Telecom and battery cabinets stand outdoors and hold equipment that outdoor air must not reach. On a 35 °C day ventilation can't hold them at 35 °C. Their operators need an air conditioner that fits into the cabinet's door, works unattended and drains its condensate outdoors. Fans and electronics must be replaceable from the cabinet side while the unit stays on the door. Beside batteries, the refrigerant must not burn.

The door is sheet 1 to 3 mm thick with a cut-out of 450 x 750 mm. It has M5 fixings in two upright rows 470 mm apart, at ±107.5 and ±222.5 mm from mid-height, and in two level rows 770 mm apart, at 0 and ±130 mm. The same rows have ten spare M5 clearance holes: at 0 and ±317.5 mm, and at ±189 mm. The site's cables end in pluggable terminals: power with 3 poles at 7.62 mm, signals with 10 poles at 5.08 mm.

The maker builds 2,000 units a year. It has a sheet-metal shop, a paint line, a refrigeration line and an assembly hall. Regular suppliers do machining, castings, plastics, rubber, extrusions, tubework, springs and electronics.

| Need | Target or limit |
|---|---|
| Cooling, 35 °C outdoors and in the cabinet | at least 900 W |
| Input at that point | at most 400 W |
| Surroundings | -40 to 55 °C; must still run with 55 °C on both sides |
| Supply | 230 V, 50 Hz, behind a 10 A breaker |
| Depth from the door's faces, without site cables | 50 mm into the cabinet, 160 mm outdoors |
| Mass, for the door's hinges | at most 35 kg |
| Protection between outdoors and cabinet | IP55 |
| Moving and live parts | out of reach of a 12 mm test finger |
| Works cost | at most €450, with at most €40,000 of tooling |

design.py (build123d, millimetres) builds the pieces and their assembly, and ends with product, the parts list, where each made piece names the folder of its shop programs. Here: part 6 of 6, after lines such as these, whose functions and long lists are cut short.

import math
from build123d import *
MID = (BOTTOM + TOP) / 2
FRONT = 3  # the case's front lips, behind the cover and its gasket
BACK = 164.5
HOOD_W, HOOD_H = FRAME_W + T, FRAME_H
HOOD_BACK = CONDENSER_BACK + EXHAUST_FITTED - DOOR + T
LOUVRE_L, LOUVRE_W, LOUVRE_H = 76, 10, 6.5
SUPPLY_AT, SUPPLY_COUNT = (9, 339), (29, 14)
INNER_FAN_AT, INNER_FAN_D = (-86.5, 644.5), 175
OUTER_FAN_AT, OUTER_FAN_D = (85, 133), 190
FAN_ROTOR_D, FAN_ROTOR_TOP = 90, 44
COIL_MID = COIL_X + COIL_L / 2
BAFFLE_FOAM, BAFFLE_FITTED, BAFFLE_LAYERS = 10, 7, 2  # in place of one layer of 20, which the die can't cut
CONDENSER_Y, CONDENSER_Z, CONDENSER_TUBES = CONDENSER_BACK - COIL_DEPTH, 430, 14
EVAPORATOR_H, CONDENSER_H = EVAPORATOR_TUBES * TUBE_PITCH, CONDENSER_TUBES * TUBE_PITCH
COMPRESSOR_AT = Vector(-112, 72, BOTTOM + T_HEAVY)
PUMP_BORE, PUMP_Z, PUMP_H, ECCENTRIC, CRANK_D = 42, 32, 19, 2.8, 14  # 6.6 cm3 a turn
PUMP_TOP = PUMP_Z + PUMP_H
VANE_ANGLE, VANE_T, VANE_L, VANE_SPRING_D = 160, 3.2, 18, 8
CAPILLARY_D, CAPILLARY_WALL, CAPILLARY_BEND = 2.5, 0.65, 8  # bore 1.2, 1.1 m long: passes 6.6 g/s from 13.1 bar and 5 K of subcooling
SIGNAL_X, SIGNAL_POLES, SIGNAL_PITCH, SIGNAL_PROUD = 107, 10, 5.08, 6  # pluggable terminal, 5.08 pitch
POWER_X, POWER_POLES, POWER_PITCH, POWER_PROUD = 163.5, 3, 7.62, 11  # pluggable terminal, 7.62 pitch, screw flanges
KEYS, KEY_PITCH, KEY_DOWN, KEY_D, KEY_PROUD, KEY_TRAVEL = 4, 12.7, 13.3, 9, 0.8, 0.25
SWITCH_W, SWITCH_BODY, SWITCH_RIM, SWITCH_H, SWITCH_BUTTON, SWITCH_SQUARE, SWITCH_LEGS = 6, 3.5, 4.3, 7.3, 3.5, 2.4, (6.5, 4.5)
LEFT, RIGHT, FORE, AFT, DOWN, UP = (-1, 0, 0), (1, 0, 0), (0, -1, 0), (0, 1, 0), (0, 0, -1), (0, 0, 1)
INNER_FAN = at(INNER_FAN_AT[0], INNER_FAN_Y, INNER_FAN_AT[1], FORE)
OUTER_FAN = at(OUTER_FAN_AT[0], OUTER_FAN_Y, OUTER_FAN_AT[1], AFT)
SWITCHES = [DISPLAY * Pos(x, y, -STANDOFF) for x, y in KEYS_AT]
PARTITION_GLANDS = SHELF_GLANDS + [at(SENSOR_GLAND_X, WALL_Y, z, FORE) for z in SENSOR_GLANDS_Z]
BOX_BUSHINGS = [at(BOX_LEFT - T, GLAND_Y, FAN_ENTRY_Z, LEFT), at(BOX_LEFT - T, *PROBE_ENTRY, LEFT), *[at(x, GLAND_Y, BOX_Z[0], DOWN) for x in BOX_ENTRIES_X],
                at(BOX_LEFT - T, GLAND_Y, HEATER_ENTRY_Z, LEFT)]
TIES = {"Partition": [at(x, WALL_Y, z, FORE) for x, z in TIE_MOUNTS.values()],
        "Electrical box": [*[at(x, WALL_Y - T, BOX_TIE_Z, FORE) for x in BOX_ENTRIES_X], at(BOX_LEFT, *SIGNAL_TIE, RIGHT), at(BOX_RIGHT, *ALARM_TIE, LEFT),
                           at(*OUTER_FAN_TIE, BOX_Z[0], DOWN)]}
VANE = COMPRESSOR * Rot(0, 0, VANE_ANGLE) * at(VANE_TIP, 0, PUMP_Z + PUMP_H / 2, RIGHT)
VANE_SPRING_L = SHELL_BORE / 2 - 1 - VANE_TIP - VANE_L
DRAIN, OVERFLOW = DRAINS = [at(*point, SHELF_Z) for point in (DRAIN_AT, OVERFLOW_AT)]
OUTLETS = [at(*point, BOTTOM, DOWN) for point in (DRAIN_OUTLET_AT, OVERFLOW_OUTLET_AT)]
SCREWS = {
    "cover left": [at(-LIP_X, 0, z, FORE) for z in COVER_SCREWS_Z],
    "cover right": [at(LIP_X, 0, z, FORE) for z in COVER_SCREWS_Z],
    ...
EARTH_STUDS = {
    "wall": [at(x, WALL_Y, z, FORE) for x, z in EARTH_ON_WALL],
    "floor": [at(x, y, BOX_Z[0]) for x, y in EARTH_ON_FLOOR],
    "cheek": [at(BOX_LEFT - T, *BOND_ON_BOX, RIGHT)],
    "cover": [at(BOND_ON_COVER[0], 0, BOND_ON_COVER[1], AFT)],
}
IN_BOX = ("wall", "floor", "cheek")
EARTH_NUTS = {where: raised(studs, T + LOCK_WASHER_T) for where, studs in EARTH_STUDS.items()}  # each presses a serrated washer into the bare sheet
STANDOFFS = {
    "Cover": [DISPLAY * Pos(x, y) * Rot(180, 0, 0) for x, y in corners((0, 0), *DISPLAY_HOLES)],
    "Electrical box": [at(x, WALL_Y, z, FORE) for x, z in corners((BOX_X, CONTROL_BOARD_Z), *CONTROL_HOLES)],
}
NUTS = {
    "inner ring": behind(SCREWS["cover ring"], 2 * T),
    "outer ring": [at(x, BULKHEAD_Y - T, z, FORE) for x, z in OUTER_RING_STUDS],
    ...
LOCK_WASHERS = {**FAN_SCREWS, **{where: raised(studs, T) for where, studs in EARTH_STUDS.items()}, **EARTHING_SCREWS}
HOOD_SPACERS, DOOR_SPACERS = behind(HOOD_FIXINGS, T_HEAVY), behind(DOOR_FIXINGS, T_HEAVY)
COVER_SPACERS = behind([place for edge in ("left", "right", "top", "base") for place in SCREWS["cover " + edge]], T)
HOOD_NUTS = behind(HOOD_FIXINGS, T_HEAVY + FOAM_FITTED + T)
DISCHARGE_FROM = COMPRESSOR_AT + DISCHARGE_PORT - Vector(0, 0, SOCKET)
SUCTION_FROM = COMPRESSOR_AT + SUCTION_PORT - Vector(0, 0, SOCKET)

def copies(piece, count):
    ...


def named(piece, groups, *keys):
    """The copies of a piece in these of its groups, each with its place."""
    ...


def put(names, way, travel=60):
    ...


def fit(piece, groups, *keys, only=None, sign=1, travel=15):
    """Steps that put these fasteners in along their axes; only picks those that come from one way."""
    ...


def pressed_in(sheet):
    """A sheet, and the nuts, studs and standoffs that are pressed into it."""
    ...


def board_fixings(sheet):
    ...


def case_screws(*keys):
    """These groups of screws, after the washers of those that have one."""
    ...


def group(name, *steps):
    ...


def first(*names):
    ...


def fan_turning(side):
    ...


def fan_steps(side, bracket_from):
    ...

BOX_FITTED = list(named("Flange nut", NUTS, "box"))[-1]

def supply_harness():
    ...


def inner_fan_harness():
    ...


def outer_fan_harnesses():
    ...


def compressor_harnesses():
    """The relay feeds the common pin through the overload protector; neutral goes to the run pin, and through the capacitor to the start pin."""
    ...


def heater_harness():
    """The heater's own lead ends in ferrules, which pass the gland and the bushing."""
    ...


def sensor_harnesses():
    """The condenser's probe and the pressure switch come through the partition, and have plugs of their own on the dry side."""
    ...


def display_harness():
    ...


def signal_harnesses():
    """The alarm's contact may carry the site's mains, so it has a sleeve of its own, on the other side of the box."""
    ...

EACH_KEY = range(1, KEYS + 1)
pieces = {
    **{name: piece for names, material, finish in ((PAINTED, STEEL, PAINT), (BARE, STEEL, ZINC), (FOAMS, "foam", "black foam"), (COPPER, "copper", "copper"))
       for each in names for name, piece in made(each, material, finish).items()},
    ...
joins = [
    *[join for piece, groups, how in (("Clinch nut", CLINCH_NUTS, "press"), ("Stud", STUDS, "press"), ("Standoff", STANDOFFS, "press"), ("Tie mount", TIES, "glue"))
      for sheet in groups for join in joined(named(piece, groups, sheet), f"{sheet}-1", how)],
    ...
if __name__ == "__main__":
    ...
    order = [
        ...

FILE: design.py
        group("inner fan", *fan_steps("Inner", AFT)), put("@inner fan", FORE, 100), *fit("Flange nut", NUTS, "inner fan"),
        group("air probe", first("Probe clip-1"), put("Probe-3", DOWN, 30)), put("@air probe", FORE, 100), *fit("Flange nut", NUTS, "probe"),
        group("terminals", *pressed_in("Terminal panel"), put(["Signal header-1", "Signal pins-1", "Alarm pins-1"], FORE), put(["Power header-1", *copies("Power pin", POWER_POLES)], FORE)),
        group("electrical box", *pressed_in("Electrical box"), *fit("Earth stud", EARTH_STUDS, *IN_BOX, sign=-1), *fit("Lock washer", LOCK_WASHERS, *IN_BOX),
              *fit("Earth nut", EARTH_NUTS, *IN_BOX), *fit("Tie mount", TIES, "Electrical box"),
              *fit("Cable bushing", {"box": BOX_BUSHINGS}, "box"), put(["Run capacitor-1", "Run capacitor tags-1"], UP, 20), put("Capacitor washer-1", DOWN, 20), put("Capacitor nut-1", DOWN, 20),
              put("Control board-1", FORE, 90), *board_fixings("Electrical box"), *fit("Flange nut", NUTS, "floor lugs"), put("@terminals", FORE), *case_screws("recess")),
        put("@electrical box", FORE, 100), *fit("Flange nut", NUTS, "box"),
        {"put": list(named("Flange nut", NUTS, "wall lugs")), "path": [[0, -20, 0], [0, 0, 18], [0, -80, 0]]},
        {"put": list(named("Flange nut", NUTS, "cheek lugs")), "path": [[15, 0, 0], [0, -60, 0]]},

        # The skin.
        put("Back panel-1", AFT), *case_screws(*[name for name in SCREWS if "back" in name]), put("Exhaust seal-1", AFT),
        put("Side flange-1", LEFT), put("Side flange-2", RIGHT), put("End flange-1", DOWN), put("End flange-2", UP),
        *case_screws(*[name for name in SCREWS if "angle" in name]), {"put": ["Flange sealant-1"], "in_place": "poured"}, put("Flange gasket-1", AFT, 140),
        put(copies("Hood spacer", len(HOOD_SPACERS)) + copies("Door spacer", len(DOOR_SPACERS)), AFT, 140),
        group("display", first("Display board-1"), *[put([f"Switch body-{n}", f"Switch button-{n}"], FORE, 15) for n in EACH_KEY], put(copies("Key", KEYS), FORE, 15)),
        group("cover", first("Cover-1"), put("Cover rail-1", AFT), *fit("Standoff", STANDOFFS, "Cover", sign=-1),
              *fit("Earth stud", EARTH_STUDS, "cover", sign=-1), *fit("Lock washer", LOCK_WASHERS, "cover"), *fit("Earth nut", EARTH_NUTS, "cover"),
              put("Earth tab-1", AFT, 15), *fit("Flange nut", NUTS, "cover lugs"),
              put("@display", AFT), *board_fixings("Cover"), put("Display bezel-1", FORE), put("Display window-1", FORE),  # the bezel is centred on the keys as it is bonded
              put("Inlet ring-1", AFT), *fit("Case screw", SCREWS, "cover ring"), *fit("Flange nut", NUTS, "inner ring"),
              put("Cover gasket-1", AFT), put(copies("Cover spacer", len(COVER_SPACERS)), AFT, 20),
              put("Cover lining-1", AFT), *[put(layer, AFT) for layer in copies("Evaporator baffle", BAFFLE_LAYERS)], put(["Notice label-1", *copies("Warning label", 2)], FORE)),
        put("@cover", FORE), *fit("Case screw", SCREWS, *[name for name in SCREWS if "cover" in name and "ring" not in name]),
        put(["Signal plug-1", "Signal plug levers-1", *copies("Signal plug contact", SIGNAL_POLES)], FORE),
        put(["Power plug-1", *copies("Power plug contact", POWER_POLES)], FORE), put(copies("Plug screw", 2), FORE),
        group("hood", first("Hood-1"), put(copies("Hood angle", 2), FORE, 20),
              *[{"put": [name], "path": [(0, 10, 0), (-place.position.X / 4, 0, (MID - place.position.Z) / 4), (0, -40, 0)]}
                for name, place in named("Hood nut", {"all": HOOD_NUTS}, "all").items()]),
        put("@hood", AFT, 140),
        *[put([f"Hood washer-{n}", f"Hood washer seal-{n}"], FORE) for n in range(1, len(HOOD_NUTS) + 1)], put(copies("Hood screw", len(HOOD_NUTS)), FORE),
    ]

    product = {
        "name": "door-mounted outdoor cabinet air conditioner, 1000 W",
        "yearly": 2000,
        "pieces": pieces,
        "bodies": {"case": ["Base pan-1"], "inner fan": fan_turning("Inner"), "outer fan": fan_turning("Outer"), "crank": ["Compressor rotor-1", "Rotor cage-1", "Crankshaft-1"],
                   "roller": ["Compressor roller-1"], "vane": ["Compressor vane-1"], **{f"key {n}": [f"Switch button-{n}", f"Key-{n}"] for n in EACH_KEY}},
        "joins": joins,
        "joints": [
            {"name": "inner fan", "type": "hinge", "on": "case", "moves": "inner fan", "at": (INNER_FAN * Pos(0, 0, FAN_ROTOR_TOP / 2)).position, "axis": AFT},
            {"name": "outer fan", "type": "hinge", "on": "case", "moves": "outer fan", "at": (OUTER_FAN * Pos(0, 0, FAN_ROTOR_TOP / 2)).position, "axis": FORE},
            {"name": "compressor", "type": "hinge", "on": "case", "moves": "crank", "at": COMPRESSOR_AT + Vector(0, 0, PUMP_TOP), "axis": UP},
            {"name": "roller", "type": "hinge", "on": "crank", "moves": "roller", "at": COMPRESSOR_AT + Vector(ECCENTRIC, 0, PUMP_Z + PUMP_H / 2), "axis": UP},
            {"name": "vane", "type": "slide", "on": "case", "moves": "vane", "at": VANE.position, "axis": VANE.z_axis.direction, "range": [-0.5, 2 * ECCENTRIC]},
            *[{"name": f"key {n}", "type": "slide", "on": "case", "moves": f"key {n}", "at": (place * Pos(0, 0, SWITCH_H)).position, "axis": AFT, "range": [0, KEY_TRAVEL]} for n, place in zip(EACH_KEY, SWITCHES)],
        ],
        "followers": [{"joint": "vane", "between": ["Compressor vane-1", "Compressor roller-1"], "toward": -1}],
        "springs": [{"copy": "Vane spring-1", "from": ["vane", (VANE * Pos(0, 0, VANE_L)).position], "to": ["case", (VANE * Pos(0, 0, VANE_L + VANE_SPRING_L)).position]}],
        # Against grilles and coils the fans move about 240 and 380 m3/h: 1010 W into the evaporator, 1220 W out of the condenser.
        "drives": [  # all direct: 2550, 2500 and 2850 rpm
            {"joint": "inner fan", "by": ["Inner fan stator-1", "Inner fan rotor-1"], "rated": 0.07, "peak": 0.12, "speed": 2550 * 6, "brake": False},
            {"joint": "outer fan", "by": ["Outer fan stator-1", "Outer fan rotor-1"], "rated": 0.1, "peak": 0.16, "speed": 2500 * 6, "brake": False},
            {"joint": "compressor", "by": ["Compressor stator-1", "Compressor rotor-1"], "rated": 1.1, "peak": 2.5, "speed": 2850 * 6, "brake": False},
        ],
        # Supply: 230 V 50 Hz, 2.4 A at most, from the power plug by "Supply" to J4 and the fuse F1 (T6.3 A); "Earth lead" goes to a stud of its own.
        # The cover is the lid of the electrical box, and is bonded to it by "Cover earth".
        # 12 V, 0.42 A: module PS1, for the relays. 5 V: regulator U1, for controller, display and probes.
        # Inner fan, 0.2 A: relay K1, J1, "Inner fan". Outer fan, 0.26 A: relay K3, J3, "Outer fan feed", "Outer fan link" and "Outer fan". Both have a cut-out in the winding.
        # Compressor, 1.9 A at most: relay K2, J2, "Compressor feed" and "Compressor", with run capacitor and overload protector. Each motor is earthed on a stud of its own.
        # Crankcase heater, 0.11 A: from the fuse by J9 and "Heater". Its own thermostat switches it, so it is off when the shell is warm.
        # Air, evaporator and condenser probes: J5, "Probes" and "Condenser probe".
        # High-pressure switch, 12 V, 0.04 A: J5, "Probes" and "Pressure switch", in series with the coil of K2.
        # Display and keys: J6, "Display". RS485, door switch and remote stop: J7, "Signals". Alarm contact, 250 V 2 A: relay K4, J10, "Alarm".
        "harnesses": [{"after": BOX_FITTED, **harness}
                      for harness in (*supply_harness(), inner_fan_harness(), *outer_fan_harnesses(), *compressor_harnesses(), heater_harness(), *sensor_harnesses(), *signal_harnesses(), display_harness())],
        "order": order,
        "show": [*[{"move": {f"key {n}": depth}, "seconds": 0.12} for n in EACH_KEY for depth in (KEY_TRAVEL, 0)], {"light": True, "seconds": 0.2},
                 {"move": {"inner fan": 540}, "seconds": 1.5, "steady": True},
                 {"move": {"inner fan": 1800, "outer fan": 1260, "compressor": 1440, "roller": -1350}, "seconds": 3.5, "steady": True}],
        "fills": [{"in": "Compressor shell-1", "of": "ester oil", "litres": 0.15}],  # the charge, about 250 g of R134a, is left out
        "stands": False,
        "mounted": copies("Side flange", 2) + copies("End flange", 2),
        "spec": {"size": [HOOD_W, HOOD_BACK + LOUVRE_H, HOOD_H], "grams": 28000,
                 "amps": 2.4, "watts": 530,  # with 55 degrees C outdoors; at 35 it takes 1.6 A and 345 W
                 "volts": 230, "hz": 50, "ka": 1.5, "bil_kv": 2.5, "cooling": "AF", "ip": 55, "use": "outdoor", "celsius": [-40, 55], "ambient": 55, "rpm": 2850,
                 "watts_lost": 155,  # in the three motors and the board
                 "hot": {"Crankcase heater-1": 70},
                 "swap": {"pull": FORE, "grip": "Power plug-1", "release": "two screws", "live": False, "tools": True},
                 "mates": [["Side flange-1", "door cut-out 450 x 750"], ["Power header-1", "pluggable terminal 7.62"], ["Signal header-1", "pluggable terminal 5.08"],
                           ["Cable gland-1", "gland M12"], *[["Partition-1", "gland hole M12", place.position, place.z_axis.direction] for place in PARTITION_GLANDS]],
                 "flows": [{"of": "R134a", "bar": 26, "in": DISCHARGE_FROM + Vector(0, 0, 2), "out": SUCTION_FROM + Vector(0, 0, 2), "bore": CAPILLARY_D - 2 * CAPILLARY_WALL},
                           {"of": "air", "bar": 0, "in": (INNER_FAN_AT[0], FRONT, INNER_FAN_AT[1]), "out": (SUPPLY_AT[0], FRONT, SUPPLY_AT[1])},
                           {"of": "air", "bar": 0, "in": (OUTER_FAN_AT[0], BACK, OUTER_FAN_AT[1]), "out": (COIL_MID, BACK, CONDENSER_Z + CONDENSER_H / 2)},
                           *[{"of": "water", "bar": 0, "in": drain.position, "out": outlet.position, "bore": 6} for drain, outlet in zip(DRAINS, OUTLETS)]]},
    }
